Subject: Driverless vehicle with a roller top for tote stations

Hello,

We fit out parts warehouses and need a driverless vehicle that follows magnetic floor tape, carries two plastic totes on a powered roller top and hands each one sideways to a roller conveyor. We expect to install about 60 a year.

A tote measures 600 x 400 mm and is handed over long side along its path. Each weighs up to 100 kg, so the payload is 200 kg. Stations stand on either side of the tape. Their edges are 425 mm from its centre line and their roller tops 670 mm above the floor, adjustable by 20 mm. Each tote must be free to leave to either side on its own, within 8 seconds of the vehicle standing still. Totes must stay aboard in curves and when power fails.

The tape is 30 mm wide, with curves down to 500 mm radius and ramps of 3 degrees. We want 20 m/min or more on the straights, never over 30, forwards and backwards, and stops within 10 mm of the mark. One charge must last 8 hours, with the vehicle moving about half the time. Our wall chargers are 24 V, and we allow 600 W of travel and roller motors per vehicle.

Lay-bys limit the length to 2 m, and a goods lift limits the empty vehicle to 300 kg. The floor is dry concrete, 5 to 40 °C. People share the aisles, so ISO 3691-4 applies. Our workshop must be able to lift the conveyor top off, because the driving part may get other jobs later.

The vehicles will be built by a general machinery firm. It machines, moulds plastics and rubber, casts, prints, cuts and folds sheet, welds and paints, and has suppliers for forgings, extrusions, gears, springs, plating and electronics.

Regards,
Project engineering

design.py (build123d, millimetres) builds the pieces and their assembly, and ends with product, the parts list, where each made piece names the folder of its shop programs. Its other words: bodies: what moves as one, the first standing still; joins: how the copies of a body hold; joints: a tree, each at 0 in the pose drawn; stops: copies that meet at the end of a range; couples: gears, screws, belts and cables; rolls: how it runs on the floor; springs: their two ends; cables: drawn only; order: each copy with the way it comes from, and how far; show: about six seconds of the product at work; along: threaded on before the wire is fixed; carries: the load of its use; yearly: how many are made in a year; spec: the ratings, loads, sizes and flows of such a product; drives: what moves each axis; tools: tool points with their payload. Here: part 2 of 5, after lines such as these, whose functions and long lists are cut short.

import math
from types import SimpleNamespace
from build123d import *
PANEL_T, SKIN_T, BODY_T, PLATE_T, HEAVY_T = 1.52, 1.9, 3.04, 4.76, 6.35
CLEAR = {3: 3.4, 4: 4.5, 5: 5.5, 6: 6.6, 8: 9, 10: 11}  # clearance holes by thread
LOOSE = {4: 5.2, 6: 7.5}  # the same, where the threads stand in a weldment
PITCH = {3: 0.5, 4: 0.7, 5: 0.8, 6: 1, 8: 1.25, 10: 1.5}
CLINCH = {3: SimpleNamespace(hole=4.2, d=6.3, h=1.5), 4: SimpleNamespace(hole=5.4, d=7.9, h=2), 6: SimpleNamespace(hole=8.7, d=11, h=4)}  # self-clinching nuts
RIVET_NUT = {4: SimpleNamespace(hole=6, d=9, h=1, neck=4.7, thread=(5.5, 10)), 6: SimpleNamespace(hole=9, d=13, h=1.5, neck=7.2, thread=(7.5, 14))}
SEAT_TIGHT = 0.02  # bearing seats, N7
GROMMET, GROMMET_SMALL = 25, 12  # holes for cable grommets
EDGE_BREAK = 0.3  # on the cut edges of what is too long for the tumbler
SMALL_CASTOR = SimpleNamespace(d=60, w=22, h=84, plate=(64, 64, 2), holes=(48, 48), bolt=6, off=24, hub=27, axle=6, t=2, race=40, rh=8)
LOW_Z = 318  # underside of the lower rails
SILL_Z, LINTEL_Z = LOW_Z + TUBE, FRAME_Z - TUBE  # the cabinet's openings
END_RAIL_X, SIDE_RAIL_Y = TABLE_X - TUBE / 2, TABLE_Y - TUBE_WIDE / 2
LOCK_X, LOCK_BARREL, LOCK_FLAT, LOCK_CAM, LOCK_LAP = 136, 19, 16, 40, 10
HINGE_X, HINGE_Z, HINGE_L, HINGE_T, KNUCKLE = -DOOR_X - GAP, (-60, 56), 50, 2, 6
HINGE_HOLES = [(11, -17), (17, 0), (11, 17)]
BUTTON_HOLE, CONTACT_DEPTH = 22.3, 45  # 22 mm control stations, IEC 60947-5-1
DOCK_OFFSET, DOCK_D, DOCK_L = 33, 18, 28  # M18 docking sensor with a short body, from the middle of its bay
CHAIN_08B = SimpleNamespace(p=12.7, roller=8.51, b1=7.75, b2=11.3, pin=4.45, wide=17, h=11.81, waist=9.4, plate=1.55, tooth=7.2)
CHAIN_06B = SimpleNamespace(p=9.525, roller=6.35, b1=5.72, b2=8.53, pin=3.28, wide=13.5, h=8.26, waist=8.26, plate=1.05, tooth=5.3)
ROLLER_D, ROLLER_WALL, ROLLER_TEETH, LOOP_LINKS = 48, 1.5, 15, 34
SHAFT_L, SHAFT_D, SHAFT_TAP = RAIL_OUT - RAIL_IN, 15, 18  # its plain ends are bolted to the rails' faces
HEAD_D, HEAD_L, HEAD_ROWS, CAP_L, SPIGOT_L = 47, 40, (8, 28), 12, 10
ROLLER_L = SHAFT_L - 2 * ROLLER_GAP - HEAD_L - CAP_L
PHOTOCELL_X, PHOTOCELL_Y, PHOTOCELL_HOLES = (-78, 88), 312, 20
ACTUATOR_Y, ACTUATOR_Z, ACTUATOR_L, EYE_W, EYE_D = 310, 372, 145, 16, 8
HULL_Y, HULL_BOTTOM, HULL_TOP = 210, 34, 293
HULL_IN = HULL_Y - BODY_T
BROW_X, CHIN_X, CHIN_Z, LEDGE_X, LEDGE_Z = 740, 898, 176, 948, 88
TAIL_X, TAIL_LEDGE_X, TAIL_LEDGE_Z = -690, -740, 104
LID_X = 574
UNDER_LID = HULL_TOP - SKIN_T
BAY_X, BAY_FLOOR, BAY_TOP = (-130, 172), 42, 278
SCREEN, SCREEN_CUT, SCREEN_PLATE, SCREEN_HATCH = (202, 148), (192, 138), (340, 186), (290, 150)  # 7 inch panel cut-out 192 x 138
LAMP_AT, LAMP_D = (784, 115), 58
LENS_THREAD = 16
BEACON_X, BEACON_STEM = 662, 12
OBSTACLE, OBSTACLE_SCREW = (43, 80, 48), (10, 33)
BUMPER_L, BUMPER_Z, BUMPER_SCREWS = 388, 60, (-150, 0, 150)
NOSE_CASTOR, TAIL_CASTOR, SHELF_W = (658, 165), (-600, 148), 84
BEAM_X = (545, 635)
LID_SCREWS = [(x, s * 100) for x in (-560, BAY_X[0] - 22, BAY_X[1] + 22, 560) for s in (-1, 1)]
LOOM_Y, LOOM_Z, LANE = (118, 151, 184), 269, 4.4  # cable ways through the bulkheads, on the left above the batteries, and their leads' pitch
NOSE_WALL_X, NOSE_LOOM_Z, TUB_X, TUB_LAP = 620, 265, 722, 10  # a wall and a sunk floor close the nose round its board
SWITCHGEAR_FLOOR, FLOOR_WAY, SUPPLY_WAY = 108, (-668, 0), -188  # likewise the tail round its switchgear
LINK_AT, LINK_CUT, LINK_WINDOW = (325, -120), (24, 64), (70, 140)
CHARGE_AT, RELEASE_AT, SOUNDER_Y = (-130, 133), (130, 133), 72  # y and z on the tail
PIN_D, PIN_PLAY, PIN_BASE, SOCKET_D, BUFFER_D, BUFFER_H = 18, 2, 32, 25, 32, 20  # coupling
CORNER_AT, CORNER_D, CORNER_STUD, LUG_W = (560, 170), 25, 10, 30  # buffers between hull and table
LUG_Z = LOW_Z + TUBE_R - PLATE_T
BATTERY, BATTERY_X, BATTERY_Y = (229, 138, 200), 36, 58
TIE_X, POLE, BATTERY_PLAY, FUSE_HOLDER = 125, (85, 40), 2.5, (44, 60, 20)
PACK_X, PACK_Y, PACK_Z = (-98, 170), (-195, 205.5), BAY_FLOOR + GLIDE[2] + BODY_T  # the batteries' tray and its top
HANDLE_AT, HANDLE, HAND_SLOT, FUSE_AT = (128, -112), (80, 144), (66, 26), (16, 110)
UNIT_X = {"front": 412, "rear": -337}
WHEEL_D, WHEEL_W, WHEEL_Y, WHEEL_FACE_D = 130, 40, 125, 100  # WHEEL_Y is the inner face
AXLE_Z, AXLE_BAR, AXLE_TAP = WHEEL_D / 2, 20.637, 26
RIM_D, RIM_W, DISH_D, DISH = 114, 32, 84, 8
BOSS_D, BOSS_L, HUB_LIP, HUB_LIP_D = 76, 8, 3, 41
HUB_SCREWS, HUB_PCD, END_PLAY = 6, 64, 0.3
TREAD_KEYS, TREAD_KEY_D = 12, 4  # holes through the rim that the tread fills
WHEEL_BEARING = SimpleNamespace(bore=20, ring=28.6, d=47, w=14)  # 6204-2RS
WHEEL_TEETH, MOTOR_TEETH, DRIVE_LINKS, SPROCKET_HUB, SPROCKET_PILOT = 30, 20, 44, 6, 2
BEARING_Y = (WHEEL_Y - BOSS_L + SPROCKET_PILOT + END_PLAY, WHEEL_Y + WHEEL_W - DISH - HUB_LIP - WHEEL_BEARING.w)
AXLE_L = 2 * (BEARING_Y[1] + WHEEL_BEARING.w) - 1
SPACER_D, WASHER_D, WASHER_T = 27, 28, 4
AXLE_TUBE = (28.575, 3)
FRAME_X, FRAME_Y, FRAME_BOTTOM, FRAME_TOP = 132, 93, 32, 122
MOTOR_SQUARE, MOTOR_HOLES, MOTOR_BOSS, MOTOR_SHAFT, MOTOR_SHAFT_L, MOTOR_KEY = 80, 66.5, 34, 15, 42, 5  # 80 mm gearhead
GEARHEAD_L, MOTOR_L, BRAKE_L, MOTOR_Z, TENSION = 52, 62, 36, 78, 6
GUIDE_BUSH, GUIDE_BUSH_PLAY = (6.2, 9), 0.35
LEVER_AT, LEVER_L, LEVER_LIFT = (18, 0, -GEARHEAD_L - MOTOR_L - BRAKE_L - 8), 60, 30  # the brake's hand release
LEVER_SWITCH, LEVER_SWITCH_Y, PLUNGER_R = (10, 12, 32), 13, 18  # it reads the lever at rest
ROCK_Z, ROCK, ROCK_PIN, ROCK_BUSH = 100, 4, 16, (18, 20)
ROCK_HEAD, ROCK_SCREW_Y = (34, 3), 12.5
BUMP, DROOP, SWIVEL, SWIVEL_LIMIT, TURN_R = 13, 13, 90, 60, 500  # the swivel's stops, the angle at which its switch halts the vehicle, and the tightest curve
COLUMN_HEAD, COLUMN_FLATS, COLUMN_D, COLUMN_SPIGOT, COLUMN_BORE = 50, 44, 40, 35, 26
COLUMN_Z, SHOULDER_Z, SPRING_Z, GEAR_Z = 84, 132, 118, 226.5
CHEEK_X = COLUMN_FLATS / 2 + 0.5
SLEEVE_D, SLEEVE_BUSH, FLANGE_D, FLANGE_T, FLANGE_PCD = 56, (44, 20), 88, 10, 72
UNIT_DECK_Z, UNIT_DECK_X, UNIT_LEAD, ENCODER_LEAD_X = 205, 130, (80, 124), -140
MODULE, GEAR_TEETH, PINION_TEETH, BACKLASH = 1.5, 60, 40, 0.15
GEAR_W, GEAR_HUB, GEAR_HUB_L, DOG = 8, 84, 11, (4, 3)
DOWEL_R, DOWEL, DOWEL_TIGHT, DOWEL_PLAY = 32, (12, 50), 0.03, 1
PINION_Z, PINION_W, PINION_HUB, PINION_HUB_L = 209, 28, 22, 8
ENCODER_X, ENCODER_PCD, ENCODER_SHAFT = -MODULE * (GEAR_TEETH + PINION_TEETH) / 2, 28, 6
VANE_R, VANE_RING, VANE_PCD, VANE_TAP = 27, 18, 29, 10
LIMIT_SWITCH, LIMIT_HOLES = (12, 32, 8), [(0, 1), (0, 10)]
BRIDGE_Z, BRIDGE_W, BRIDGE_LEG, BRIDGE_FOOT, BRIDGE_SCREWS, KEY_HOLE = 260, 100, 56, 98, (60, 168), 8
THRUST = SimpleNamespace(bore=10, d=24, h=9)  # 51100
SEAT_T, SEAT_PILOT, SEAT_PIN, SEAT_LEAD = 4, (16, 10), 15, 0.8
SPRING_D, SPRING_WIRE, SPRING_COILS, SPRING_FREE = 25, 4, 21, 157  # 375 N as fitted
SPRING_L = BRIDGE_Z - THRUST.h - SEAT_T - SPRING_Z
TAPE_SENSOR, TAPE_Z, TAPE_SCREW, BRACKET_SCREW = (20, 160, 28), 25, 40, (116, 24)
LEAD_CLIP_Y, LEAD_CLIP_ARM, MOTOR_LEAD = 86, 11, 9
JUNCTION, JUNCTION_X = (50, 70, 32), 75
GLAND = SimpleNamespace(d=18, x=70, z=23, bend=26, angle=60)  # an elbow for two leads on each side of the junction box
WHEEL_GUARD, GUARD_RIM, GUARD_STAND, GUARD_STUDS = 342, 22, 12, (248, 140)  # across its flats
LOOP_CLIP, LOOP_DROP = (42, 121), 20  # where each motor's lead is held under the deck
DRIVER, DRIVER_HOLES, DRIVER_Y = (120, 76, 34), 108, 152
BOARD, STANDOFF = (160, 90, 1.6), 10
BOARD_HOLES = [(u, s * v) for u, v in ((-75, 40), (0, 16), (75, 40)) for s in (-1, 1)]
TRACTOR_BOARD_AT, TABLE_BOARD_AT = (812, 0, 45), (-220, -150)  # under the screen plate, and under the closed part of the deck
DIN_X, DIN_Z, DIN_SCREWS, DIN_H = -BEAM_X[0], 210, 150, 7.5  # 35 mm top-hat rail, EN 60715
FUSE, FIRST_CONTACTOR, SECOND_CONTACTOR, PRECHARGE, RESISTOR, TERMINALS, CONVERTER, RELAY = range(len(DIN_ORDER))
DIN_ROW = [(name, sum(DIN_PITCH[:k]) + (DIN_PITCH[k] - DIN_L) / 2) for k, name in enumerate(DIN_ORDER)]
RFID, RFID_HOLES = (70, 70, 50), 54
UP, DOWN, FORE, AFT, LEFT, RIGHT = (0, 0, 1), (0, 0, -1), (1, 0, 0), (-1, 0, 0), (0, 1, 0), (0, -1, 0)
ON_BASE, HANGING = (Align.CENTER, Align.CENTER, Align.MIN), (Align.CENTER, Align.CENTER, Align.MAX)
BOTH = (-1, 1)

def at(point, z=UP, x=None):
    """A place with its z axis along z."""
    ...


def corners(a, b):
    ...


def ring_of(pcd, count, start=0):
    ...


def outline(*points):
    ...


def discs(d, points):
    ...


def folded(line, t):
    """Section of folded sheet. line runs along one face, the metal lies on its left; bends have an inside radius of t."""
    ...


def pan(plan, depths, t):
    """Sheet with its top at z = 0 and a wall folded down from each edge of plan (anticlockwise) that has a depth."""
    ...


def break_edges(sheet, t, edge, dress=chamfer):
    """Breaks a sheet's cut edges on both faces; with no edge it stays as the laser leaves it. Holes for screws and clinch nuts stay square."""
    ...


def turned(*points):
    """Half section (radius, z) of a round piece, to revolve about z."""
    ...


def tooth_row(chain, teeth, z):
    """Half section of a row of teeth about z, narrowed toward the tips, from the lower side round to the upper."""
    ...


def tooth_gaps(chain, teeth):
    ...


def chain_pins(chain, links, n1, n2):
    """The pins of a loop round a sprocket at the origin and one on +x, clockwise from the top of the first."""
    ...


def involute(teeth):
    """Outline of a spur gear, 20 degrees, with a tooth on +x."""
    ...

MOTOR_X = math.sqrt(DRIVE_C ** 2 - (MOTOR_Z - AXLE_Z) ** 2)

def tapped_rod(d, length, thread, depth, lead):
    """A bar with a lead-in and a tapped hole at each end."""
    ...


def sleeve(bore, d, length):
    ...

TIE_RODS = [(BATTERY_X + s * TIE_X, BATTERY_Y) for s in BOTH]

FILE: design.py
BATTERY_WELL = (BATTERY[0] + 2 * BATTERY_PLAY, 2 * (BATTERY[1] + BATTERY_PLAY))


def make_battery_kerb():
    with BuildPart() as kerb:
        with BuildSketch():
            with Locations((BATTERY_X, BATTERY_Y)):
                RectangleRounded(PACK_X[1] - PACK_X[0], 2 * (PACK_Y[1] - BATTERY_Y), 6)
                Rectangle(*BATTERY_WELL, mode=Mode.SUBTRACT)
            add(discs(6, TIE_RODS), mode=Mode.SUBTRACT)  # M6
        extrude(amount=HEAVY_T)
    return kerb.part


FUSE_SCREWS = [(s * 16, 0) for s in BOTH]


def make_tray_handle():  # y is up, from the tray; it carries the fuse
    with BuildPart() as handle:
        with BuildSketch() as plate:
            Rectangle(*HANDLE, align=(Align.CENTER, Align.MIN))
            fillet(plate.vertices().group_by(Axis.Y)[-1], 6)
            with Locations((0, HAND_SLOT[1] + 6)):
                SlotOverall(*HAND_SLOT, mode=Mode.SUBTRACT)
            add(discs(4, [(FUSE_AT[0] + u, FUSE_AT[1] + v) for u, v in FUSE_SCREWS]), mode=Mode.SUBTRACT)  # M4
        extrude(amount=PLATE_T)
    return handle.part


def make_battery_clamp():
    with BuildPart() as clamp:
        with BuildSketch():
            RectangleRounded(PACK_X[1] - PACK_X[0], 24, 4)
            add(discs(LOOSE[6], [(s * TIE_X, 0) for s in BOTH]), mode=Mode.SUBTRACT)
        extrude(amount=PLATE_T)
    return clamp.part


SHELF_TOP, UNDER_BEAM = SMALL_CASTOR.h + HEAVY_T, UNDER_LID - HEAVY_T
NOSE_BOARD_NUTS = [(TRACTOR_BOARD_AT[0] + v, TRACTOR_BOARD_AT[1] + u) for u, v in BOARD_HOLES]


def make_nose_floor(edge=EDGE_BREAK):  # it runs from the castors' shelf to the nose's skin, and carries the tractor's board
    floor, lap = TRACTOR_BOARD_AT[2], SHELF_TOP + PANEL_T
    with BuildPart() as tub:
        extrude(Plane.XZ * folded([(LEDGE_X - SKIN_T, floor), (TUB_X, floor), (TUB_X, lap), (NOSE_CASTOR[0] + SHELF_W / 2 - TUB_LAP, lap)], PANEL_T), amount=HULL_IN, both=True)
        extrude(Plane.XY.offset(floor) * discs(CLINCH[3].hole, NOSE_BOARD_NUTS), amount=-PANEL_T, mode=Mode.SUBTRACT)
        break_edges(tub, PANEL_T, edge)
    return tub.part


def make_nose_wall(edge=EDGE_BREAK):  # between the front drive unit and the board; y is up, from the floor
    with BuildPart() as wall:
        with BuildSketch():
            with Locations((0, SHELF_TOP)):
                Rectangle(2 * HULL_IN, UNDER_BEAM - SHELF_TOP, align=(Align.CENTER, Align.MIN))
            add(discs(GROMMET, [(y, NOSE_LOOM_Z) for y in LOOM_Y[1:]]), mode=Mode.SUBTRACT)
        extrude(amount=PANEL_T)
        break_edges(wall, PANEL_T, edge)
    return wall.part


RAIL_SCREWS = [(0, k * DIN_SCREWS) for k in (-1, 0, 1)]
RAIL_NUTS, SWITCHGEAR_WAYS = [(y, DIN_Z) for _, y in RAIL_SCREWS], (SUPPLY_WAY, DIN_ROW[TERMINALS][1], *LOOM_Y)


def make_switchgear_wall(edge=EDGE_BREAK):  # it carries the rail, and with its floor shuts the switchgear off from the rear drive unit and the castors
    with BuildPart() as wall:
        extrude(Plane.XZ * folded([(DIN_X, UNDER_LID), (DIN_X, SWITCHGEAR_FLOOR), (TAIL_X + SKIN_T, SWITCHGEAR_FLOOR)], PANEL_T), amount=HULL_IN, both=True)
        with BuildSketch(Plane.YZ.offset(DIN_X)):
            add(discs(CLINCH[4].hole, RAIL_NUTS))
            add(discs(GROMMET, [(y, LOOM_Z) for y in SWITCHGEAR_WAYS]))
        extrude(amount=PANEL_T, mode=Mode.SUBTRACT)
        extrude(Plane.XY.offset(SWITCHGEAR_FLOOR) * discs(GROMMET, [FLOOR_WAY]), amount=-PANEL_T, mode=Mode.SUBTRACT)
        break_edges(wall, PANEL_T, edge)
    return wall.part


DRIVER_SCREWS = corners(DRIVER_HOLES, 2 * DRIVER_Y)
ENCODER_SCREWS = [(ENCODER_X + u, v) for u, v in ring_of(ENCODER_PCD, 3, 180)]
MESH = Pos(ENCODER_X, 0, 0) * Rot(0, 0, 180 / PINION_TEETH)  # the pinion, with a gap toward the gear
LIMIT_PLACE = MESH * Pos(0, VANE_RING + LIMIT_SWITCH[1] / 2, 0)
LIMIT_SCREWS = [tuple((LIMIT_PLACE * Pos(u, v)).position)[:2] for u, v in LIMIT_HOLES]
UNIT_LEADS, LOOP_PILLARS = ([(x, s * y) for s in BOTH] for x, y in (UNIT_LEAD, (LOOP_CLIP[0], LOOP_CLIP[1] - LEAD_CLIP_ARM)))


def unit_deck(back, edge):
    """Carries one drive unit; the swivel axis is z."""
    with BuildPart() as deck:
        extrude(Plane.XZ * folded([(-back, -PLATE_T), (UNIT_DECK_X, -PLATE_T), (UNIT_DECK_X, 30)], PLATE_T), amount=HULL_IN, both=True)
        with BuildSketch():
            Circle(SLEEVE_D / 2 + 0.2)
            for d, points in [(CLEAR[6], ring_of(FLANGE_PCD, 4, 45)), (6, corners(*BRIDGE_SCREWS)), (4, DRIVER_SCREWS + LOOP_PILLARS), (3, LIMIT_SCREWS),  # M6, M4, M3
                              (GROMMET, UNIT_LEADS), (20.2, [(ENCODER_X, 0)]), (GROMMET_SMALL, [(ENCODER_LEAD_X, 0)]), (CLEAR[3], ENCODER_SCREWS)]:
                add(discs(d, points))
        extrude(amount=-PLATE_T, mode=Mode.SUBTRACT)
        break_edges(deck, PLATE_T, edge)
    return deck.part


def make_front_unit_deck(edge=EDGE_BREAK):
    return unit_deck(UNIT_X["front"] - BAY_X[1] - BODY_T, edge)


def make_rear_unit_deck(edge=EDGE_BREAK):
    return unit_deck(BAY_X[0] - BODY_T - UNIT_X["rear"], edge)


RFID_SCREWS = [(0, s * RFID_HOLES / 2) for s in BOTH]


def castor_shelf(y, holes, edge):
    with BuildPart() as shelf:
        with BuildSketch():
            Rectangle(SHELF_W, 2 * HULL_IN)
            for d, points in [(SMALL_CASTOR.bolt, [(u, v + s * y) for s in BOTH for u, v in corners(*SMALL_CASTOR.holes)]), *holes]:
                add(discs(d, points), mode=Mode.SUBTRACT)
        extrude(amount=HEAVY_T)
        break_edges(shelf, HEAVY_T, edge)
    return shelf.part


def make_nose_shelf(edge=EDGE_BREAK):
    return castor_shelf(NOSE_CASTOR[1], [(4, RFID_SCREWS), (GROMMET_SMALL, [(0, 0)]), (BUTTON_HOLE, [(0, SOUNDER_Y)])], edge)


def make_tail_shelf(edge=EDGE_BREAK):
    return castor_shelf(TAIL_CASTOR[1], [], edge)


def make_coupling_beam(edge=EDGE_BREAK):
    with BuildPart() as beam:
        with BuildSketch():
            with Locations((BEAM_X[0] - END_RAIL_X, 0)):
                Rectangle(BEAM_X[1] - BEAM_X[0], 2 * HULL_IN, align=(Align.MIN, Align.CENTER))
            Circle(PIN_D / 2 + 0.15, mode=Mode.SUBTRACT)
            add(discs(4, [(x - END_RAIL_X, y) for x, y in LID_SCREWS[6:]]), mode=Mode.SUBTRACT)  # M4
            add(discs(6, [(CORNER_AT[0] - END_RAIL_X, s * CORNER_AT[1]) for s in BOTH]), mode=Mode.SUBTRACT)  # M6
        extrude(amount=-HEAVY_T)
        break_edges(beam, HEAVY_T, edge)
    return beam.part


PIN_SEAT, PIN_TOP = LOW_Z - BUFFER_H - UNDER_LID, SILL_Z + BUFFER_H - UNDER_LID


def make_coupling_pin():
    r, base, tapped = PIN_D / 2, PIN_BASE / 2, PIN_TOP - AXLE_TAP
    with BuildPart() as pin:
        revolve(turned((0, -12), (r - 1, -12), (r, -11), (r, 0), (base, 0), (base, PIN_SEAT), (r, PIN_SEAT), (r, PIN_TOP - 1), (r - 1, PIN_TOP),
                       (5, PIN_TOP), (5, tapped), (4.25, tapped), (4.25, tapped - 6), (0, tapped - 8.5)))  # M10
    return pin.part


LINK_NUTS = [(LINK_AT[0], LINK_AT[1] + s * DRIVER_HOLES / 2) for s in BOTH]
CORNER_BUFFERS = corners(2 * CORNER_AT[0], 2 * CORNER_AT[1])


def make_lid(edge=EDGE_BREAK):
    with BuildPart() as lid:
        with BuildSketch():
            RectangleRounded(2 * LID_X, 2 * HULL_IN - 2, 2)
            with Locations(LINK_AT):
                RectangleRounded(*LINK_CUT, 3, mode=Mode.SUBTRACT)
            add(discs(LOOSE[4], LID_SCREWS), mode=Mode.SUBTRACT)
            add(discs(LOOSE[6], CORNER_BUFFERS), mode=Mode.SUBTRACT)
            add(discs(CLINCH[4].hole, LINK_NUTS), mode=Mode.SUBTRACT)
        extrude(amount=SKIN_T)
        break_edges(lid, SKIN_T, edge)
    return lid.part


# Drive units

INNER_BOLTS, OUTER_BOLTS = ([(i * MOTOR_HOLES / 2, j * MOTOR_HOLES / 2) for j in BOTH] for i in BOTH)


def make_unit_side_plate():  # y is up, from the floor
    with BuildPart() as plate:
        with BuildSketch() as side:
            add(outline((-40, FRAME_TOP), (-40, AXLE_Z - 10), (-17, FRAME_BOTTOM), (FRAME_X + 2, FRAME_BOTTOM), (FRAME_X + 2, FRAME_TOP)))
            fillet([v for v in side.vertices() if v.Y < FRAME_TOP], 6)
            add(discs(WHEEL_BEARING.bore + 0.03, [(0, AXLE_Z)]), mode=Mode.SUBTRACT)
            with Locations((MOTOR_X, MOTOR_Z)):
                SlotCenterToCenter(TENSION, MOTOR_BOSS + 1, mode=Mode.SUBTRACT)
                for bolts, width in ((INNER_BOLTS, GUIDE_BUSH[1] + 0.4), (OUTER_BOLTS, CLEAR[6])):
                    with Locations(*bolts):
                        SlotCenterToCenter(TENSION, width, mode=Mode.SUBTRACT)  # the motor slides to tension its chain
        extrude(amount=HEAVY_T)
    return plate.part


def make_motor_guide_bush():  # the two bolts behind the wheel are tight on these and let the motor slide; the two in reach clamp it
    return sleeve(*GUIDE_BUSH, HEAVY_T + GUIDE_BUSH_PLAY)


def make_unit_cross_plate():
    with BuildPart() as plate:
        with BuildSketch():
            Rectangle(2 * (FRAME_Y - HEAVY_T), 2 * (FRAME_TOP - ROCK_Z))
            Circle(ROCK_PIN / 2, mode=Mode.SUBTRACT)
            add(discs(4, [(-ROCK_SCREW_Y, 0)]), mode=Mode.SUBTRACT)  # M4
        extrude(amount=HEAVY_T)
    return plate.part


JUNCTION_SCREWS = [(JUNCTION_X + s * 16, 0) for s in BOTH]
CLIP_SCREWS = [(s * (MOTOR_X + LEAD_CLIP_ARM), -s * LEAD_CLIP_Y) for s in BOTH]


def make_unit_top_plate():
    rock = math.radians(ROCK)
    window = (COLUMN_HEAD / 2 + (FRAME_TOP + HEAVY_T - ROCK_Z) * math.sin(rock)) / math.cos(rock)
    with BuildPart() as plate:
        with BuildSketch():
            RectangleRounded(2 * FRAME_X + 4, 2 * FRAME_Y + 8, 6)
            RectangleRounded(2 * CHEEK_X + 2, 2 * window, 3, mode=Mode.SUBTRACT)  # its ends stop the rocking
            add(discs(4, corners(2 * BRACKET_SCREW[0], 2 * BRACKET_SCREW[1]) + JUNCTION_SCREWS + CLIP_SCREWS + corners(*GUARD_STUDS)), mode=Mode.SUBTRACT)  # M4
        extrude(amount=HEAVY_T)
    return plate.part


def make_wheel_guard(edge=EDGE_BREAK):  # it roofs tyres and chains and turns with them, and the leads' loops lie inside its rim; upside down
    sides = 8
    with BuildPart() as guard:
        add(pan(ring_of(WHEEL_GUARD / math.cos(math.pi / sides), sides, 180 / sides), [GUARD_RIM] * sides, PANEL_T))
        with BuildSketch():
            Circle(SLEEVE_D / 2 + 6)
            with Locations((JUNCTION_X, 0)):
                RectangleRounded(JUNCTION[0] + 4, JUNCTION[1] + 2 * GLAND.bend + 12, 4)
            add(discs(CLEAR[4], corners(*GUARD_STUDS)))
        extrude(amount=-PANEL_T, mode=Mode.SUBTRACT)
        break_edges(guard, PANEL_T, edge, fillet)
    return guard.part


def make_axle():
    return tapped_rod(WHEEL_BEARING.bore, AXLE_L, 10, AXLE_TAP, lead=0.8)


def make_axle_tube():  # it bears the end bolts' pull between the side plates
    d, wall = AXLE_TUBE
    return sleeve(d - 2 * wall, d, 2 * (FRAME_Y - HEAVY_T))


def make_axle_spacer():
    return sleeve(WHEEL_BEARING.bore + 0.5, SPACER_D, BEARING_Y[0] - FRAME_Y)


def make_bearing_spacer():
    return sleeve(WHEEL_BEARING.bore + 0.5, SPACER_D, BEARING_Y[1] - BEARING_Y[0] - WHEEL_BEARING.w)


def make_end_washer():
    return sleeve(10.5, WASHER_D, WASHER_T)


TREAD_KEY_HOLES = ring_of((WHEEL_FACE_D + RIM_D) / 2, TREAD_KEYS, 180 / TREAD_KEYS)


def make_wheel_hub():  # z = 0 is the wheel's inner face
    seat, face, rim, edge, floor = (WHEEL_BEARING.d - SEAT_TIGHT) / 2, WHEEL_FACE_D / 2, RIM_D / 2, (WHEEL_W - RIM_W) / 2, WHEEL_W - DISH
    with BuildPart() as hub:
        revolve(turned((seat + 0.5, -BOSS_L), (BOSS_D / 2, -BOSS_L), (BOSS_D / 2, 0), (face, 0), (face, edge), (rim, edge), (rim, WHEEL_W - edge),
                       (face, WHEEL_W - edge), (face, WHEEL_W), (DISH_D / 2 + 2, WHEEL_W), (DISH_D / 2, floor), (HUB_LIP_D / 2, floor),
                       (HUB_LIP_D / 2, floor - HUB_LIP), (seat, floor - HUB_LIP), (seat, 0.5 - BOSS_L)))  # seat of two 6204 bearings
        extrude(discs(CLEAR[5], ring_of(HUB_PCD, HUB_SCREWS)), amount=WHEEL_W, both=True, mode=Mode.SUBTRACT)
        extrude(discs(TREAD_KEY_D, TREAD_KEY_HOLES), amount=WHEEL_W, mode=Mode.SUBTRACT)
    return hub.part


def make_tread():
    face, rim, edge = WHEEL_FACE_D / 2, RIM_D / 2, (WHEEL_W - RIM_W) / 2
    with BuildPart() as tread:
        revolve(turned((face, 0), (WHEEL_D / 2, 0), (WHEEL_D / 2, WHEEL_W), (face, WHEEL_W), (face, WHEEL_W - edge), (rim, WHEEL_W - edge), (rim, edge), (face, edge)))
        fillet(tread.edges().filter_by(GeomType.CIRCLE).group_by(SortBy.RADIUS)[-1], 4)
        extrude(Plane.XY.offset(edge) * discs(TREAD_KEY_D, TREAD_KEY_HOLES), amount=RIM_W)
    return tread.part


def make_wheel_sprocket():  # z = 0 is the middle of the teeth; its pilot closes the hub's bore
    half, pilot, bore = CHAIN_06B.tooth / 2, WHEEL_BEARING.d / 2 - 0.04, HUB_LIP_D / 2
    with BuildPart() as sprocket:
        revolve(turned((bore, -half - SPROCKET_HUB), (BOSS_D / 2, -half - SPROCKET_HUB), (BOSS_D / 2, -half), *tooth_row(CHAIN_06B, WHEEL_TEETH, 0),
                       (pilot, half), (pilot, half + SPROCKET_PILOT - 0.4), (pilot - 0.4, half + SPROCKET_PILOT), (bore, half + SPROCKET_PILOT)))
        extrude(tooth_gaps(CHAIN_06B, WHEEL_TEETH), amount=half, both=True, mode=Mode.SUBTRACT)  # 06B-1
        extrude(discs(5, ring_of(HUB_PCD, HUB_SCREWS)), amount=20, both=True, mode=Mode.SUBTRACT)  # M5
    return sprocket.part


COLUMN_TOP = GEAR_Z + GEAR_W + GEAR_HUB_L
GRUB_Z = GEAR_Z + GEAR_W + GEAR_HUB_L / 2


def make_swivel_column():  # z from the floor
    head, r, spigot, bore = COLUMN_HEAD / 2, COLUMN_D / 2 - 0.02, COLUMN_SPIGOT / 2 - 0.02, COLUMN_BORE / 2
    with BuildPart() as column:
        revolve(turned((0, COLUMN_Z), (head - 1, COLUMN_Z), (head, COLUMN_Z + 1), (head, SHOULDER_Z), (r, SHOULDER_Z), (r, GEAR_Z - 0.5), (r - 0.5, GEAR_Z), (spigot, GEAR_Z),
                       (spigot, COLUMN_TOP - 0.5), (spigot - 0.5, COLUMN_TOP), (bore, COLUMN_TOP), (bore, SPRING_Z), (0, SPRING_Z)))
        with Locations(*[(s * (COLUMN_FLATS / 2 + 5), 0, COLUMN_Z) for s in BOTH]):
            Box(10, COLUMN_HEAD, SHOULDER_Z - COLUMN_Z, align=ON_BASE, mode=Mode.SUBTRACT)
        extrude(Plane.YZ * discs(ROCK_BUSH[0], [(0, ROCK_Z)]), amount=head, both=True, mode=Mode.SUBTRACT)
        extrude(Plane.XZ * discs(DOG[0] + 0.1, [(0, GRUB_Z)]), amount=head, both=True, mode=Mode.SUBTRACT)  # for the dog points of the gear's set screws
    return column.part


ROCK_GRIP = 2 * (CHEEK_X + HEAVY_T) + 1.4


def make_rocker_pin():  # one screw through its head holds and keys it
    r, head, thick = ROCK_PIN / 2 - 0.02, ROCK_HEAD[0] / 2, ROCK_HEAD[1]
    with BuildPart() as pin:
        revolve(turned((0, -thick), (head - 0.5, -thick), (head, 0.5 - thick), (head, 0), (r, 0), (r, ROCK_GRIP - 1), (r - 1, ROCK_GRIP), (0, ROCK_GRIP)))
        extrude(discs(CLEAR[4], [(ROCK_SCREW_Y, 0)]), amount=-thick, mode=Mode.SUBTRACT)
    return pin.part


SLEEVE_Z = (SHOULDER_Z + BUMP, GEAR_Z - DROOP)
FLANGE_Z = UNIT_DECK_Z - PLATE_T


def make_swivel_sleeve():  # z from the floor; its ends stop the suspension
    bore, r, flange, (low, high) = SLEEVE_BUSH[0] / 2, SLEEVE_D / 2, FLANGE_D / 2, SLEEVE_Z
    with BuildPart() as housing:
        revolve(turned((bore + 0.5, low), (r, low), (r, FLANGE_Z - FLANGE_T), (flange, FLANGE_Z - FLANGE_T), (flange, FLANGE_Z), (r, FLANGE_Z), (r, high - 1), (r - 1, high),
                       (bore + 0.5, high), (bore, high - 0.5), (bore, low + 0.5)))
        extrude(Plane.XY.offset(FLANGE_Z) * discs(6, ring_of(FLANGE_PCD, 4, 45)), amount=-FLANGE_T, mode=Mode.SUBTRACT)  # M6
    return housing.part


def make_swivel_gear():
    with BuildPart() as gear:
        extrude(involute(GEAR_TEETH), amount=GEAR_W)
        Cylinder(GEAR_HUB / 2, GEAR_W + GEAR_HUB_L, align=ON_BASE)
        Hole(COLUMN_SPIGOT / 2)
        extrude(discs(DOWEL[0] - DOWEL_TIGHT, [(DOWEL_R, 0)]), amount=GEAR_W + GEAR_HUB_L, mode=Mode.SUBTRACT)
        extrude(Plane.XZ * discs(6, [(0, GRUB_Z - GEAR_Z)]), amount=GEAR_HUB, both=True, mode=Mode.SUBTRACT)  # M6
    return gear.part


VANE_SCREWS = ring_of(VANE_PCD, 4, 45)[:2]

def make_encoder_pinion():  # wide enough for the suspension's travel
    core, drilled = (3 - PITCH[3]) / 2, VANE_TAP + 4 * PITCH[3]
    with BuildPart() as blind:
        revolve(turned((0, 0), (1.5, 0), (1.5, VANE_TAP), (core, VANE_TAP), (core, drilled), (0, drilled + 0.6 * core)))  # M3
    with BuildPart() as pinion:
        extrude(Plane.XY.offset(PINION_HUB_L) * involute(PINION_TEETH), amount=PINION_W)
        Cylinder(PINION_HUB / 2, PINION_HUB_L, align=ON_BASE)
        Hole(ENCODER_SHAFT / 2 + 0.015)
        extrude(Plane.YZ * discs(4, [(0, PINION_HUB_L / 2)]), amount=PINION_HUB, mode=Mode.SUBTRACT)  # M4
        with Locations(*[(x, y, PINION_HUB_L) for x, y in VANE_SCREWS]):
            add(blind.part, mode=Mode.SUBTRACT)
    return pinion.part


def make_swivel_vane():  # it covers the limit switch only while the unit points within its limit of straight ahead
    half = SWIVEL_LIMIT * GEAR_TEETH / PINION_TEETH
    with BuildPart() as vane:
        with BuildSketch():
            with BuildLine():
                rim = CenterArc((0, 0), VANE_R, 90 - half, 2 * half)
                Polyline(rim @ 1, (0, 0), rim @ 0)
            make_face()
            Circle(VANE_RING)
            Circle(PINION_HUB / 2 + 0.2, mode=Mode.SUBTRACT)
            add(discs(CLEAR[3], VANE_SCREWS), mode=Mode.SUBTRACT)
        extrude(amount=-PANEL_T)
    return vane.part


def make_spring():
    return sleeve(SPRING_D - 2 * SPRING_WIRE, SPRING_D, SPRING_L)


def make_spring_seat():  # its collar enters the column's bore only as the unit rises, and its chamfer leads it in
    pilot, collar, pin, top = SEAT_PILOT[0] / 2, THRUST.d / 2, THRUST.bore / 2, SEAT_T + SEAT_PIN
    with BuildPart() as seat:
        revolve(turned((0, -SEAT_PILOT[1]), (pilot - 1, -SEAT_PILOT[1]), (pilot, 1 - SEAT_PILOT[1]), (pilot, 0), (collar - SEAT_LEAD, 0), (collar, SEAT_LEAD), (collar, SEAT_T),
                       (pin, SEAT_T), (pin, top - 1), (pin - 1, top), (0, top)))
    return seat.part


def make_spring_bridge():  # its nuts start on their studs while the spring is still slack
    rise, leg, slot = BRIDGE_Z - UNIT_DECK_Z, BRIDGE_LEG, DOWEL[0] + 2 * DOWEL_PLAY
    sweep = SWIVEL - math.degrees(DOWEL_PLAY / DOWEL_R)
    with BuildPart() as bridge:
        extrude(Plane.YZ * folded([(-BRIDGE_FOOT, 0), (-leg, 0), (-leg, rise), (leg, rise), (leg, 0), (BRIDGE_FOOT, 0)], PLATE_T), amount=BRIDGE_W / 2, both=True)
        extrude(discs(LOOSE[6], corners(*BRIDGE_SCREWS)), amount=PLATE_T, mode=Mode.SUBTRACT)
        with BuildSketch(Plane.XY.offset(rise)):
            Circle(THRUST.bore / 2 + 0.25)
            SlotArc(CenterArc((0, 0), DOWEL_R, -sweep, 2 * sweep), slot)  # its ends stop the swivel
        extrude(amount=PLATE_T, mode=Mode.SUBTRACT)
        extrude(Plane.XZ * discs(KEY_HOLE, [(0, GRUB_Z - UNIT_DECK_Z)]), amount=BRIDGE_FOOT, both=True, mode=Mode.SUBTRACT)  # a ball-ended key from the side hatches, tilted to clear the drivers' fins, reaches the screws that free the unit
    return bridge.part


BRACKET_X, UNIT_TOP = FRAME_X + 5, FRAME_TOP + HEAVY_T


def make_sensor_bracket():  # aluminium, which leaves the tape's field alone
    with BuildPart() as bracket:
        extrude(Plane.XZ * folded([(BRACKET_SCREW[0] - 9, UNIT_TOP), (BRACKET_X, UNIT_TOP), (BRACKET_X, TAPE_Z + 2)], BODY_T), amount=TAPE_SCREW + 10, both=True)
        extrude(Plane.XY.offset(UNIT_TOP) * discs(CLEAR[4], [(BRACKET_SCREW[0], s * BRACKET_SCREW[1]) for s in BOTH]), amount=BODY_T, mode=Mode.SUBTRACT)
        extrude(Plane.YZ.offset(BRACKET_X) * discs(CLEAR[4], [(s * TAPE_SCREW, TAPE_Z + TAPE_SENSOR[2] / 2) for s in BOTH]), amount=BODY_T, mode=Mode.SUBTRACT)
    return bracket.part


def make_control_board():
    with BuildPart() as board:
        with BuildSketch():
            Rectangle(*BOARD[:2])
            add(discs(3.2, BOARD_HOLES), mode=Mode.SUBTRACT)
        extrude(amount=BOARD[2])
    return board.part


# Standard parts

SCREWS = {  # name: kind, thread, length. A nylon patch locks those that pass through plastics which thread lock would crack
    "Panel screw, thread lock": ("ISO7380", 4, 8), "Tape sensor screw, thread lock": ("ISO7380", 4, 10), "Tray screw, thread lock": ("ISO7380", 4, 16),
    "Button screw M4x8, nylon patch": ("ISO7380", 4, 8), "Button screw M3x6, nylon patch": ("ISO7380", 3, 6), "Button screw M3x10, nylon patch": ("ISO7380", 3, 10),
    "Hinge screw, thread lock": ("ISO10642", 3, 6),
    "Rod screw, thread lock": ("ISO7380", 5, 35), "Base screw, thread lock": ("ISO7380", 5, 50), "Hub screw, thread lock": ("ISO4762", 5, 50),
    "Cap screw M3x10, nylon patch": ("ISO4762", 3, 10), "Cap screw M3x12, nylon patch": ("ISO4762", 3, 12), "Cap screw M3x16, nylon patch": ("ISO4762", 3, 16),
    "Cap screw M4x20, nylon patch": ("ISO4762", 4, 20), "Cap screw M6x8, thread lock": ("ISO4762", 6, 8), "Cap screw M6x12, thread lock": ("ISO4762", 6, 12),
    "Bridge bolt, thread lock": ("ISO7380", 6, 45),
    "Castor screw, thread lock": ("ISO4762", 8, 12), "Roller screw, thread lock": ("DIN6921", 8, 16), "End bolt, thread lock": ("ISO4017", 10, 25),
    **{f"Flange bolt M6x{length}, thread lock": ("DIN6921", 6, length) for length in (12, 16, 20, 30)},
    "Set screw M4x10, nylon patch": ("ISO4026", 4, 10), "Set screw M5x8, thread lock": ("ISO4026", 5, 8), "Dog screw, thread lock": ("ISO4028", 6, 25)}
CAP_HEAD, BUTTON_HEAD = {3: 5.5, 4: 7, 5: 8.5, 6: 10, 8: 13}, {3: 5.7, 4: 7.6, 5: 9.5, 6: 10.5}
HEX_HEAD, FLANGE_HEAD = {10: 6.4}, {6: SimpleNamespace(d=14.2, h=6.6, rim=1.1), 8: SimpleNamespace(d=18, h=8.1, rim=1.2)}
FLATS, KEY = {6: 10, 8: 13, 10: 16}, {3: 2.5, 4: 3, 5: 4, 6: 5, 8: 6}


def hexagon(flats):
    with BuildSketch() as face:
        RegularPolygon(flats / 2, 6, major_radius=False)
    return face.sketch


def make_screw(name):
    kind, d, length = SCREWS[name]
    top = FLANGE_HEAD[d].h if kind == "DIN6921" else HEX_HEAD[d] if kind == "ISO4017" else {"ISO4762": d, "ISO7380": 0.55 * d}.get(kind, 0)
    with BuildPart() as screw:
        tip = [(d / 2, DOG[1] - length), (DOG[0] / 2, DOG[1] - length), (DOG[0] / 2, -length)] if kind == "ISO4028" else [(d / 2, 0.5 - length), (d / 2 - 0.5, -length)]
        revolve(turned((0, 0), (d / 2, 0), *tip, (0, -length)))
        if kind == "ISO4762":
            Cylinder(CAP_HEAD[d] / 2, top, align=ON_BASE)
            chamfer(screw.edges().group_by(Axis.Z)[-1], 0.08 * d)
        elif kind == "ISO7380":
            r = BUTTON_HEAD[d] / 2
            with BuildSketch(Plane.XZ):
                with BuildLine():
                    Polyline((0.4 * r, top), (0, top), (0, 0), (r, 0), (r, 0.15 * top))
                    RadiusArc((r, 0.15 * top), (0.4 * r, top), -1.1 * r)
                make_face()
            revolve()
        elif kind == "ISO10642":
            Cone(d / 2, 1.12 * d, 0.62 * d, align=HANGING)
        elif kind in ("ISO4017", "DIN6921"):
            extrude(hexagon(FLATS[d]), amount=top)
            if kind == "DIN6921":
                r, rim = FLANGE_HEAD[d].d / 2, FLANGE_HEAD[d].rim
                revolve(turned((0, 0), (r, 0), (r, rim), (FLATS[d] / 2, rim + 0.9), (0, rim + 0.9)))
        if kind not in ("ISO4017", "DIN6921"):
            extrude(Plane.XY.offset(top) * hexagon(KEY[d] if kind == "ISO4762" else d / 2 if kind in ("ISO4026", "ISO4028") else 0.6 * d), amount=-0.45 * d, mode=Mode.SUBTRACT)
    return screw.part


def nut(thread, flats, height):
    with BuildPart() as body:
        extrude(hexagon(flats), amount=height)
        Hole(thread / 2)
    return body.part


def make_clinch_nut(thread):
    n = CLINCH[thread]
    with BuildPart() as body:
        revolve(turned((thread / 2, -0.9), (n.hole / 2, -0.9), (n.hole / 2, 0), (n.d / 2, 0), (n.d / 2, n.h), (thread / 2, n.h)))
    return body.part


def make_rivet_nut(thread):
    n = RIVET_NUT[thread]
    with BuildPart() as body:
        revolve(turned((n.neck / 2, n.h), (n.d / 2, n.h), (n.d / 2, 0), (n.hole / 2, 0), (n.hole / 2, 0.4 - n.thread[1]), (n.hole / 2 - 0.4, -n.thread[1]),
                       (thread / 2, -n.thread[1]), (thread / 2, -n.thread[0]), (n.neck / 2, -n.thread[0])))
    return body.part


def make_sensor_nut():
    return nut(DOCK_D, 24, 4)


def make_ring_nut():
    return nut(22, 27, 5)


def make_stem_nut():
    return nut(BEACON_STEM, 17, 4)


def make_barrel_nut():
    return nut(LOCK_BARREL, 22, 3)


def make_jam_nut():
    return nut(6, FLATS[6], 5.2)


def make_lock_nut():
    with BuildPart() as body:
        add(make_jam_nut())
        Cylinder(4.5, 7, align=ON_BASE)
        Hole(3)
    return body.part


def rod(d, length, align=ON_BASE):
    with BuildPart() as pin:
        Cylinder(d / 2, length, align=align)
        chamfer(pin.edges().filter_by(GeomType.CIRCLE), d / 10)
    return pin.part


TIE_L = 220


def make_tie_rod():
    return rod(6, TIE_L, HANGING)


def make_stop_dowel():
    return rod(*DOWEL)


def pillar(thread, flats, length):
    with BuildPart() as post:
        extrude(hexagon(flats), amount=length)
        Cylinder(thread / 2, 2 * thread, align=HANGING)
        with Locations((0, 0, length)):
            Cylinder(thread / 2, 2 * thread, align=HANGING, mode=Mode.SUBTRACT)
    return post.part


def make_standoff():
    return pillar(3, 5.5, STANDOFF)


def make_steel_pillar(length):
    return pillar(4, 7, length)


def make_roller_tube():
    return sleeve(ROLLER_D - 2 * ROLLER_WALL, ROLLER_D, ROLLER_L)


def roller_end(length, *flank):
    """A roller's end with its spigot in the tube; the ball bearing in it isn't drawn."""
    r, spigot, bore = HEAD_D / 2, ROLLER_D / 2 - ROLLER_WALL, SHAFT_D / 2 + 0.05
    return turned((bore, 0), (r - 1, 0), (r, 1), *flank, (r, length), (spigot, length), (spigot, length + SPIGOT_L), (2 * bore, length + SPIGOT_L), (2 * bore, 10), (bore, 10))


def make_roller_head():
    r, half = HEAD_D / 2, CHAIN_08B.tooth / 2
    with BuildPart() as head:
        revolve(roller_end(HEAD_L, *[p for z in HEAD_ROWS for p in [(r, z - half), *tooth_row(CHAIN_08B, ROLLER_TEETH, z), (r, z + half)]]))
        extrude(tooth_gaps(CHAIN_08B, ROLLER_TEETH), amount=HEAD_L, mode=Mode.SUBTRACT)  # 08B-1
    return head.part


def make_roller_cap():
    with BuildPart() as cap:
        revolve(roller_end(CAP_L))
    return cap.part


def make_roller_shaft():
    return tapped_rod(SHAFT_D, SHAFT_L, 8, SHAFT_TAP, lead=0.5)


def make_inner_ring(bearing):
    return sleeve(bearing.bore, bearing.ring, bearing.w)


def make_outer_ring(bearing):
    return sleeve(bearing.ring + 0.2, bearing.d, bearing.w)


def make_thrust_shaft_washer():
    with BuildPart() as washer:
        add(sleeve(THRUST.bore, THRUST.d, 3))
        with Locations((0, 0, 3)):
            add(sleeve(THRUST.bore + 2.5, THRUST.d - 2.5, THRUST.h - 6.04))  # balls and cage
    return washer.part


def make_thrust_housing_washer():
    with BuildPart() as washer:
        with Locations((0, 0, THRUST.h - 3)):
            add(sleeve(THRUST.bore + 1, THRUST.d, 3))
    return washer.part


def make_swivel_bush():
    return sleeve(COLUMN_D + 0.04, *SLEEVE_BUSH)


def make_rocker_bush():
    return sleeve(ROCK_PIN + 0.03, *ROCK_BUSH)


def make_buffer():
    return sleeve(PIN_D + 0.5, BUFFER_D, BUFFER_H)


def make_corner_buffer():
    with BuildPart() as buffer:
        Cylinder(CORNER_D / 2, LUG_Z - HULL_TOP, align=ON_BASE)
        fillet(buffer.edges().group_by(Axis.Z)[-1], 2)
        Cylinder(3, CORNER_STUD, align=HANGING)
    return buffer.part


def make_grommet(hole, panel_t):
    r, wall = hole / 2, 3 if hole > 20 else 2
    with BuildPart() as ring:
        revolve(turned((r - wall, 1.5), (r + wall - 0.7, 1.5), (r + wall, 0), (r, 0), (r, -panel_t), (r + 1.2, -panel_t), (r, -panel_t - 1.5), (r - wall, -panel_t - 1.5)))
    return ring.part


def make_chain(chain, links, n1, n2):
    """A closed loop about z, its width centred on z = 0."""
    pins = chain_pins(chain, links, n1, n2)
    places = [Location((p + q) / 2, (0, 0, math.degrees(math.atan2(q.Y - p.Y, q.X - p.X)))) for p, q in zip(pins, pins[1:] + pins[:1])]
    with BuildSketch() as plate:
        SlotCenterToCenter(chain.p, chain.h)
        if chain.waist < chain.h:
            with Locations(*[(0, s * (chain.waist + chain.p) / 2) for s in BOTH]):
                Circle(chain.p / 2, mode=Mode.SUBTRACT)
    with BuildPart() as loop:
        for z, t, row in ((chain.b1 / 2, (chain.b2 - chain.b1) / 2, places[::2]), (chain.b2 / 2 + 0.1, chain.plate, places[1::2])):
            with BuildSketch(Plane.XY.offset(z), Plane.XY.offset(-z - t)):
                with Locations(*row):
                    add(plate.sketch)
            extrude(amount=t)
        with Locations(*pins):
            Cylinder(chain.roller / 2, chain.b1)
            Cylinder(chain.pin / 2, chain.wide)
    return loop.part


SPROCKET_L, SPROCKET_BOSS, KEY_TOP, KEY_PLAY = 22, 36, 9.8, 0.3


def make_motor_sprocket(chain, teeth):
    """Teeth centred on z = 0 with a gap on +x, hub and keyway toward +z and +x."""
    half = chain.tooth / 2
    with BuildPart() as sprocket:
        revolve(turned((MOTOR_SHAFT / 2, -half), *tooth_row(chain, teeth, 0), (SPROCKET_BOSS / 2, half), (SPROCKET_BOSS / 2, SPROCKET_L - half), (MOTOR_SHAFT / 2, SPROCKET_L - half)))
        extrude(tooth_gaps(chain, teeth), amount=half, both=True, mode=Mode.SUBTRACT)
        Box(KEY_TOP, MOTOR_KEY, 3 * SPROCKET_L, align=(Align.MIN, Align.CENTER, Align.CENTER), mode=Mode.SUBTRACT)
        extrude(Plane.YZ * discs(5, [(0, SPROCKET_L / 2)]), amount=SPROCKET_BOSS, mode=Mode.SUBTRACT)  # M5, on the key
    return sprocket.part


def make_gear_motor(lever):
    """The gearhead's face lies on z = 0."""
    with BuildPart() as case:
        with BuildSketch():
            RectangleRounded(MOTOR_SQUARE, MOTOR_SQUARE, 6)
        extrude(amount=-GEARHEAD_L)
        with BuildSketch(Plane.XY.offset(-GEARHEAD_L)) as stator:
            Rectangle(MOTOR_SQUARE - 2, MOTOR_SQUARE - 2)
            chamfer(stator.vertices(), 14)
        extrude(amount=-MOTOR_L)
        with Locations((0, 0, -GEARHEAD_L - MOTOR_L)):
            Cylinder(33, BRAKE_L, align=HANGING)
        if lever:
            with Locations(LEVER_AT):  # fork and pin of the hand release
                with GridLocations(9.2, 0, 2, 1):
                    Box(3, 12, 16)
                Cylinder(2, 9.2, rotation=(0, 90, 0))
        Cylinder(MOTOR_BOSS / 2, 3, align=ON_BASE)
        Cylinder(MOTOR_SHAFT / 2 + 0.05, 40, mode=Mode.SUBTRACT)
        extrude(discs(6, corners(MOTOR_HOLES, MOTOR_HOLES)), amount=-14, mode=Mode.SUBTRACT)
    return case.part


def make_brake_lever():
    with BuildPart() as lever:
        with BuildSketch(Plane.YZ.offset(LEVER_AT[0])):
            with Locations((0, LEVER_AT[2])):
                with Locations((0, 5 - LEVER_L / 2)):
                    SlotOverall(LEVER_L, 10, rotation=90)
                Circle(2.05, mode=Mode.SUBTRACT)
        extrude(amount=3, both=True)
    return lever.part


def make_lever_switch():
    """On the brake's back; the lever at rest holds its plunger in."""
    with BuildPart() as switch:
        with Locations((LEVER_AT[0], LEVER_SWITCH_Y, -GEARHEAD_L - MOTOR_L - BRAKE_L)):
            Box(*LEVER_SWITCH, align=HANGING)
        extrude(Plane.XZ.offset(-LEVER_SWITCH_Y) * discs(4, [(LEVER_AT[0], LEVER_AT[2] - PLUNGER_R)]), amount=LEVER_SWITCH_Y - 5)
    return switch.part


def make_motor_shaft():
    with BuildPart() as shaft:
        revolve(turned((0, -20), (MOTOR_SHAFT / 2, -20), (MOTOR_SHAFT / 2, MOTOR_SHAFT_L - 0.5), (MOTOR_SHAFT / 2 - 0.5, MOTOR_SHAFT_L), (0, MOTOR_SHAFT_L)))
        with BuildSketch(Plane.YZ):
            with Locations((0, MOTOR_SHAFT_L / 2 + 3)):
                SlotOverall(32, MOTOR_KEY, rotation=90)  # key, DIN 6885
        extrude(amount=KEY_TOP - KEY_PLAY)
    return shaft.part


def make_actuator_housing():
    """The lower eye is the origin, its pin along y; the motor lies toward -x."""
    with BuildPart() as housing:
        with BuildSketch(Plane.XY.offset(12)):
            with Locations((-15, 0)):
                SlotCenterToCenter(30, 36)
        extrude(amount=26)
        Box(EYE_W, EYE_W, 12, align=ON_BASE)
        extrude(Plane.XZ * discs(EYE_W, [(0, 0)]), amount=EYE_W / 2, both=True)
        extrude(Plane.XZ * discs(EYE_D + 0.2, [(0, 0)]), amount=EYE_W, both=True, mode=Mode.SUBTRACT)
        with Locations((0, 0, 38)):
            Cylinder(13, ACTUATOR_L - 52, align=ON_BASE)
            with Locations((-30, 0)):
                Cylinder(14, 50, align=ON_BASE)
            Cylinder(EYE_W / 2 + 0.1, ACTUATOR_L, align=ON_BASE, mode=Mode.SUBTRACT)
    return housing.part


def make_actuator_rod():
    with BuildPart() as ram:
        with Locations((0, 0, 38)):
            Cylinder(EYE_W / 2, ACTUATOR_L - 30, align=ON_BASE)
        chamfer(ram.edges().group_by(Axis.Z)[-1], 1.5)
        extrude(Plane.XZ * discs(EYE_D + 0.2, [(0, ACTUATOR_L)]), amount=EYE_W, both=True, mode=Mode.SUBTRACT)
    return ram.part


def make_castor_plate(c):
    floor = c.plate[2] + c.rh + c.t + 0.2
    with BuildPart() as plate:
        with BuildSketch():
            RectangleRounded(*c.plate[:2], 2.5 * c.plate[2])
            add(discs(CLEAR[c.bolt], corners(*c.holes)), mode=Mode.SUBTRACT)
        extrude(amount=-c.plate[2])
        race, pin = -c.plate[2] - 0.45 * c.rh, c.axle / 2 + 1
        revolve(turned((0, -c.plate[2]), (0.36 * c.race, -c.plate[2]), (0.46 * c.race, race), (pin, race), (pin, -floor), (0.8 * c.axle + 1, -floor),
                       (0.6 * c.axle, -floor - 0.3 * c.axle), (0, -floor - 0.3 * c.axle)))  # upper race and king pin
    return plate.part


def make_castor_fork(c):
    top, axle = -c.plate[2] - c.rh, c.d / 2 - c.h
    with BuildPart() as fork:
        with BuildSketch(Plane.YZ):
            with Locations((0, top - c.h)):
                RectangleRounded(c.hub + 2 * c.t, 2 * c.h, 2.5 * c.t)
                RectangleRounded(c.hub, 2 * c.h - 2 * c.t, 1.5 * c.t, mode=Mode.SUBTRACT)
        extrude(amount=2 * c.d, both=True)
        with BuildSketch(Plane.XZ):
            add(outline((c.race / 2, top), (c.race / 2, top - c.rh), (c.axle - c.off, axle - 0.8 * c.axle), (-c.off - 1.3 * c.axle, axle), (-c.race / 2, top)))
            add(discs(2.6 * c.axle, [(-c.off, axle)]))
        extrude(amount=c.d, both=True, mode=Mode.INTERSECT)
        with Locations((0, 0, top)):
            Cone(c.race / 2, 0.46 * c.race, 0.54 * c.rh, align=ON_BASE)  # lower race
            Cylinder(c.axle / 2 + 1.1, 3 * c.rh, mode=Mode.SUBTRACT)
        extrude(Plane.XZ * discs(c.axle, [(-c.off, axle)]), amount=c.hub / 2 + c.t + 0.8 * c.axle, both=True)
        for s in BOTH:
            extrude(Plane((-c.off, s * (c.hub / 2 + c.t), axle), FORE, (0, s, 0)) * hexagon(1.6 * c.axle), amount=0.65 * c.axle)
    return fork.part


def make_castor_wheel(c):
    r, w, bore, boss = c.d / 2, c.w / 2, c.axle / 2 + 0.1, 0.9 * c.axle + 2
    half = [(bore, c.hub / 2 - 0.2), (boss, c.hub / 2 - 0.2), (boss, 0.7 * w), (0.62 * r, 0.7 * w), (0.7 * r, w), (r, w)]
    with BuildPart() as wheel:
        revolve(turned(*half, *[(a, -b) for a, b in half[::-1]]))
        fillet(wheel.edges().filter_by(GeomType.CIRCLE).group_by(SortBy.RADIUS)[-1], 0.16 * c.w)
    return wheel.part


def make_hinge_leaf(side):
    """Open flat on z = 0, the pin along y; side -1 is the fixed leaf, which holds the pin."""
    knuckle = HINGE_L / 5
    with BuildPart() as leaf:
        with BuildSketch():
            with Locations((side * (HINGE_L / 4 + KNUCKLE / 4 + 0.1), 0)):
                RectangleRounded(HINGE_L / 2 - KNUCKLE / 2 - 0.2, HINGE_L, 1)
        extrude(amount=HINGE_T)
        for k in range(-2 + (side > 0), 3, 2):
            with Locations((side * KNUCKLE / 2, k * knuckle, 0)):
                Box(KNUCKLE, knuckle - 0.2, HINGE_T, align=ON_BASE)
            with Locations(at((0, k * knuckle, KNUCKLE / 2), LEFT)):
                Cylinder(KNUCKLE / 2, knuckle - 0.2)
        with Locations(at((0, 0, KNUCKLE / 2), LEFT)):
            if side < 0:
                Cylinder(1.5, HINGE_L - 0.2)
            else:
                Cylinder(1.55, HINGE_L, mode=Mode.SUBTRACT)
        with Locations(*[(side * u, v, HINGE_T) for u, v in HINGE_HOLES]):
            CounterSinkHole(CLEAR[3] / 2, 3.36, counter_sink_angle=90)
    return leaf.part


def make_lock_barrel():
    with BuildPart() as barrel:
        Cylinder(LOCK_BARREL / 2, 12, align=HANGING)
        Box(LOCK_BARREL, LOCK_FLAT, 24, mode=Mode.INTERSECT)
        Cylinder(15, 3, align=ON_BASE)
        chamfer(barrel.edges().group_by(Axis.Z)[-1], 1.5)
        Hole(6.55)
    return barrel.part


LOCK_BACK = 12.2


def make_lock_plug():
    with BuildPart() as plug:
        with Locations((0, 0, 3)):
            Cylinder(6.5, LOCK_BACK + 3, align=HANGING)
            Box(2.3, 8, 12, mode=Mode.SUBTRACT)
        with Locations((0, 0, -LOCK_BACK)):
            Box(7, 7, 1.8, align=HANGING)
            Cylinder(2, 15, mode=Mode.SUBTRACT)
    return plug.part


def make_lock_cam():
    grip, z = PANEL_T + PLATE_T + 0.4, -LOCK_BACK
    with BuildPart() as cam:
        extrude(Plane.XZ * outline((-8, z), (16, z), (24, -grip), (LOCK_CAM - 3, -grip), (LOCK_CAM, -grip - 1), (LOCK_CAM, -grip - 2), (25, -grip - 2), (17, z - 2), (-8, z - 2)), amount=8, both=True)
        Box(7.1, 7.1, 40, mode=Mode.SUBTRACT)
    return cam.part


def panel_device(front, thread, reach, back=None):
    """Something that stands in a round hole: a turned front on z = 0, a threaded neck, and a block of contacts behind."""
    with BuildPart() as body:
        revolve(turned((0, -reach), (thread / 2, -reach), (thread / 2, 0), *front))
        if back:
            with Locations((0, 0, -reach)):
                Box(*back, align=HANGING)
    return body.part


def make_button_bezel():
    return panel_device([(14.75, 0), (14.75, 9), (12.5, 11), (11.4, 11), (11.4, 5), (0, 5)], 22, 14)


def make_button_cap():
    with BuildPart() as cap:
        with Locations((0, 0, 5)):
            Cylinder(11.25, 7, align=ON_BASE)
        fillet(cap.edges().group_by(Axis.Z)[-1], 1)
    return cap.part


def make_mushroom():
    with BuildPart() as head:
        revolve(turned((0, 5), (9, 5), (9, 20), (19, 20), (19, 36), (0, 36)))
        fillet(head.edges().group_by(Axis.Z)[-1], 8)
    return head.part


def make_key_knob():
    with BuildPart() as knob:
        revolve(turned((0, 5), (11.25, 5), (11.25, 12), (16, 13), (16, 28), (13, 32), (0, 32)))
        with Locations((0, 0, 32)):
            Box(2.3, 8, 16, mode=Mode.SUBTRACT)
    return knob.part


def make_contact_block():
    """Its base screws onto the head's neck and clamps the panel, which lies above z = 0."""
    with BuildPart() as block:
        Box(30, 38, 22, align=HANGING)
        Cylinder(11, 16, align=HANGING, mode=Mode.SUBTRACT)
        with Locations((0, 0, -22)):
            with GridLocations(10, 0, 2, 1):
                Box(9.6, 36, CONTACT_DEPTH - 22, align=HANGING)
        with Locations((0, 0, -CONTACT_DEPTH)):
            with GridLocations(10, 26, 2, 2):
                Cylinder(3, 4, mode=Mode.SUBTRACT)  # terminal screws
    return block.part


def make_lamp_body():
    return panel_device([(LAMP_D / 2, 0), (LAMP_D / 2, 2), (LENS_THREAD / 2, 2), (LENS_THREAD / 2, -6), (0, -6)], 22, 30)


def make_lamp_lens():
    with BuildPart() as lens:
        with BuildSketch(Plane.XZ):
            with BuildLine():
                Polyline((0, 9), (0, -4), (LENS_THREAD / 2, -4), (LENS_THREAD / 2, 2), (LAMP_D / 2 - 2, 2), (LAMP_D / 2 - 2, 3.5))
                RadiusArc((LAMP_D / 2 - 2, 3.5), (0, 9), -69)
            make_face()
        revolve()
    return lens.part


def make_charging_socket():
    return panel_device([(16, 0), (16, 4), (12, 4), (12, 12), (9, 12), (9, 2), (0, 2)], 22, 26)


SOUNDER_L = 40


def make_sounder():
    return panel_device([(14.75, 0), (14.75, 8), (12.5, 10), (3, 10), (3, 6), (0, 6)], 22, SOUNDER_L)


def make_docking_sensor():
    return panel_device([(14.5, 0), (14.5, 2), (12.5, 3.5), (7, 3.5), (7, 2), (0, 2)], DOCK_D, DOCK_L)


def make_transceiver():
    with BuildPart() as block:
        with Locations((2, 0, 12)):
            Box(52, 56, 42, align=ON_BASE)
        fillet(block.edges().filter_by(Axis.Z), 14)
        fillet(block.edges().group_by(Axis.Z)[-1], 7)
        revolve(turned((0, -14), (BEACON_STEM / 2, -14), (BEACON_STEM / 2, 0), (17, 0), (17, 4), (11, 8), (11, 12), (0, 12)))
        extrude(Plane.YZ.offset(28) * discs(12, [(-9, 32), (9, 32)]), amount=-4, mode=Mode.SUBTRACT)
    return block.part


def make_transceiver_lens():
    return rod(11.8, 3)


CLIP_X, CLIP_Y, CLIP_SCREW_X = SCREEN_CUT[0] / 2 - 1, 40, 7


def make_screen_case():
    with BuildPart() as case:
        with BuildSketch():
            RectangleRounded(*SCREEN, 4)
        extrude(amount=6)
        chamfer(case.edges().group_by(Axis.Z)[-1], 2)
        Box(SCREEN_CUT[0] - 2, SCREEN_CUT[1] - 2, 34, align=HANGING)
        with Locations((0, 0, 6)):
            Box(168, 102, 1, align=HANGING, mode=Mode.SUBTRACT)
            Box(154, 88, 3, align=HANGING, mode=Mode.SUBTRACT)
            with Locations((0, 0, -1.5)):
                Box(160, 94, 1.5, align=HANGING, mode=Mode.SUBTRACT)
            with Locations((58, 61), (69, 61), (80, 61), (0, -61)):
                Cylinder(2.5, 1, mode=Mode.SUBTRACT)  # status lamps
        for x, y in corners(2 * CLIP_X, 2 * CLIP_Y):  # undercut slots for the panel clips
            slot = outline(*[(x - math.copysign(u, x), z) for u, z in ((0, -11), (4.2, -11), (4.2, -24.2), (2, -24.2), (2, -20), (0, -20))])
            extrude(Plane.XZ.offset(-y) * slot, amount=5.2, both=True, mode=Mode.SUBTRACT)
    return case.part


def make_screen_glass():
    with BuildPart() as glass:
        with Locations((0, 0, 3)):
            Box(160, 94, 1.5, align=ON_BASE)
    return glass.part


def make_screen_clamp():
    """Its hook sits in the screen's slot, and its screw bears on the back of the plate."""
    with BuildPart() as clamp:
        extrude(Plane.XZ * outline((12, -14), (0, -14), (0, -16), (-4, -16), (-4, -24), (-2, -24), (-2, -20), (12, -20)), amount=5, both=True)
        extrude(discs(4, [(CLIP_SCREW_X, 0)]), amount=-20, mode=Mode.SUBTRACT)
    return clamp.part


def make_obstacle_sensor():
    """Stands on z = 0, its back on x = 0, and looks along +x."""
    (deep, wide, high), (sx, sy) = OBSTACLE, OBSTACLE_SCREW
    with BuildPart() as case:
        extrude(Plane.XZ * outline((0, 0), (deep, 0), (deep, 2), (deep - 4, 2), (deep - 4, 28), (deep, 28), (deep, high - 10), (deep - 8, high), (0, high)), amount=wide / 2, both=True)
        with Locations(*[(0, s * wide / 2, 4) for s in BOTH]):
            Box(2 * sx + 12, 2 * (wide / 2 - sy) + 11, high, align=ON_BASE, mode=Mode.SUBTRACT)
        extrude(discs(CLEAR[4], [(sx, s * sy) for s in BOTH]), amount=4, mode=Mode.SUBTRACT)
    return case.part


def make_obstacle_window():
    with BuildPart() as pane:
        with Locations((OBSTACLE[0] - 2, 0, 2)):
            Box(4, OBSTACLE[1], 26, align=ON_BASE)
    return pane.part


def make_bumper_rail():
    with BuildPart() as rail:
        extrude(Plane.XZ * outline((0, -18), (12, -18), (12, -15), (9, -15), (9, 15), (12, 15), (12, 18), (0, 18)), amount=BUMPER_L / 2, both=True)
        extrude(Plane.YZ * discs(4, [(y, 0) for y in BUMPER_SCREWS]), amount=9, mode=Mode.SUBTRACT)
    return rail.part


def make_bumper_strip():
    with BuildPart() as strip:
        with BuildSketch(Plane.XZ) as section:
            add(outline((9, -15), (12, -15), (12, -18), (30, -14), (38, -4), (36, 4), (12, 18), (12, 15), (9, 15)))
            fillet([v for v in section.vertices() if v.X > 20], 4)
        extrude(amount=BUMPER_L / 2, both=True)
    return strip.part


def sensor_block(size, holes, thread, foot, tapped=False):
    """A bought case on z = 0 with upright screw holes; where it is higher than foot, the screws stand in wells."""
    with BuildPart() as case:
        Box(*size, align=ON_BASE)
        fillet(case.edges().filter_by(Axis.Z), min(size[:2]) / 10)
        if foot < size[2]:
            extrude(Plane.XY.offset(foot) * discs(2.4 * thread, holes), amount=size[2], mode=Mode.SUBTRACT)
        extrude(discs(CLEAR[thread], holes), amount=foot, mode=Mode.SUBTRACT)
    return case.part


SENSOR_HOLES = [(0, s * PHOTOCELL_HOLES / 2) for s in BOTH]


def make_photocell():
    return sensor_block((13, 36, 10), SENSOR_HOLES, 3, 5)


def make_load_sensor():
    return sensor_block((14, 40, 14), SENSOR_HOLES, 3, 6)


def make_load_sensor_cap():
    with BuildPart() as cap:
        with Locations(at((0, 20, 7.5), LEFT)):
            Cylinder(6.5, 18, align=ON_BASE)
    return cap.part


def make_edge_sensor():
    return sensor_block((12, 30, 21), SENSOR_HOLES, 3, 6)


def make_limit_switch():
    return sensor_block(LIMIT_SWITCH, LIMIT_HOLES, 3, 4)


def make_junction_box():
    with BuildPart() as box:
        add(sensor_block(JUNCTION, [(x - JUNCTION_X, y) for x, y in JUNCTION_SCREWS], 4, 3))
        for s in BOTH:  # the glands grip the loops' moving ends
            x, y = GLAND.x - JUNCTION_X, s * JUNCTION[1] / 2
            revolve(Plane.XZ.offset(-y) * discs(GLAND.d, [(x, GLAND.z)]), Axis((x - GLAND.bend, y, 0), (0, 0, s)), GLAND.angle)
    return box.part
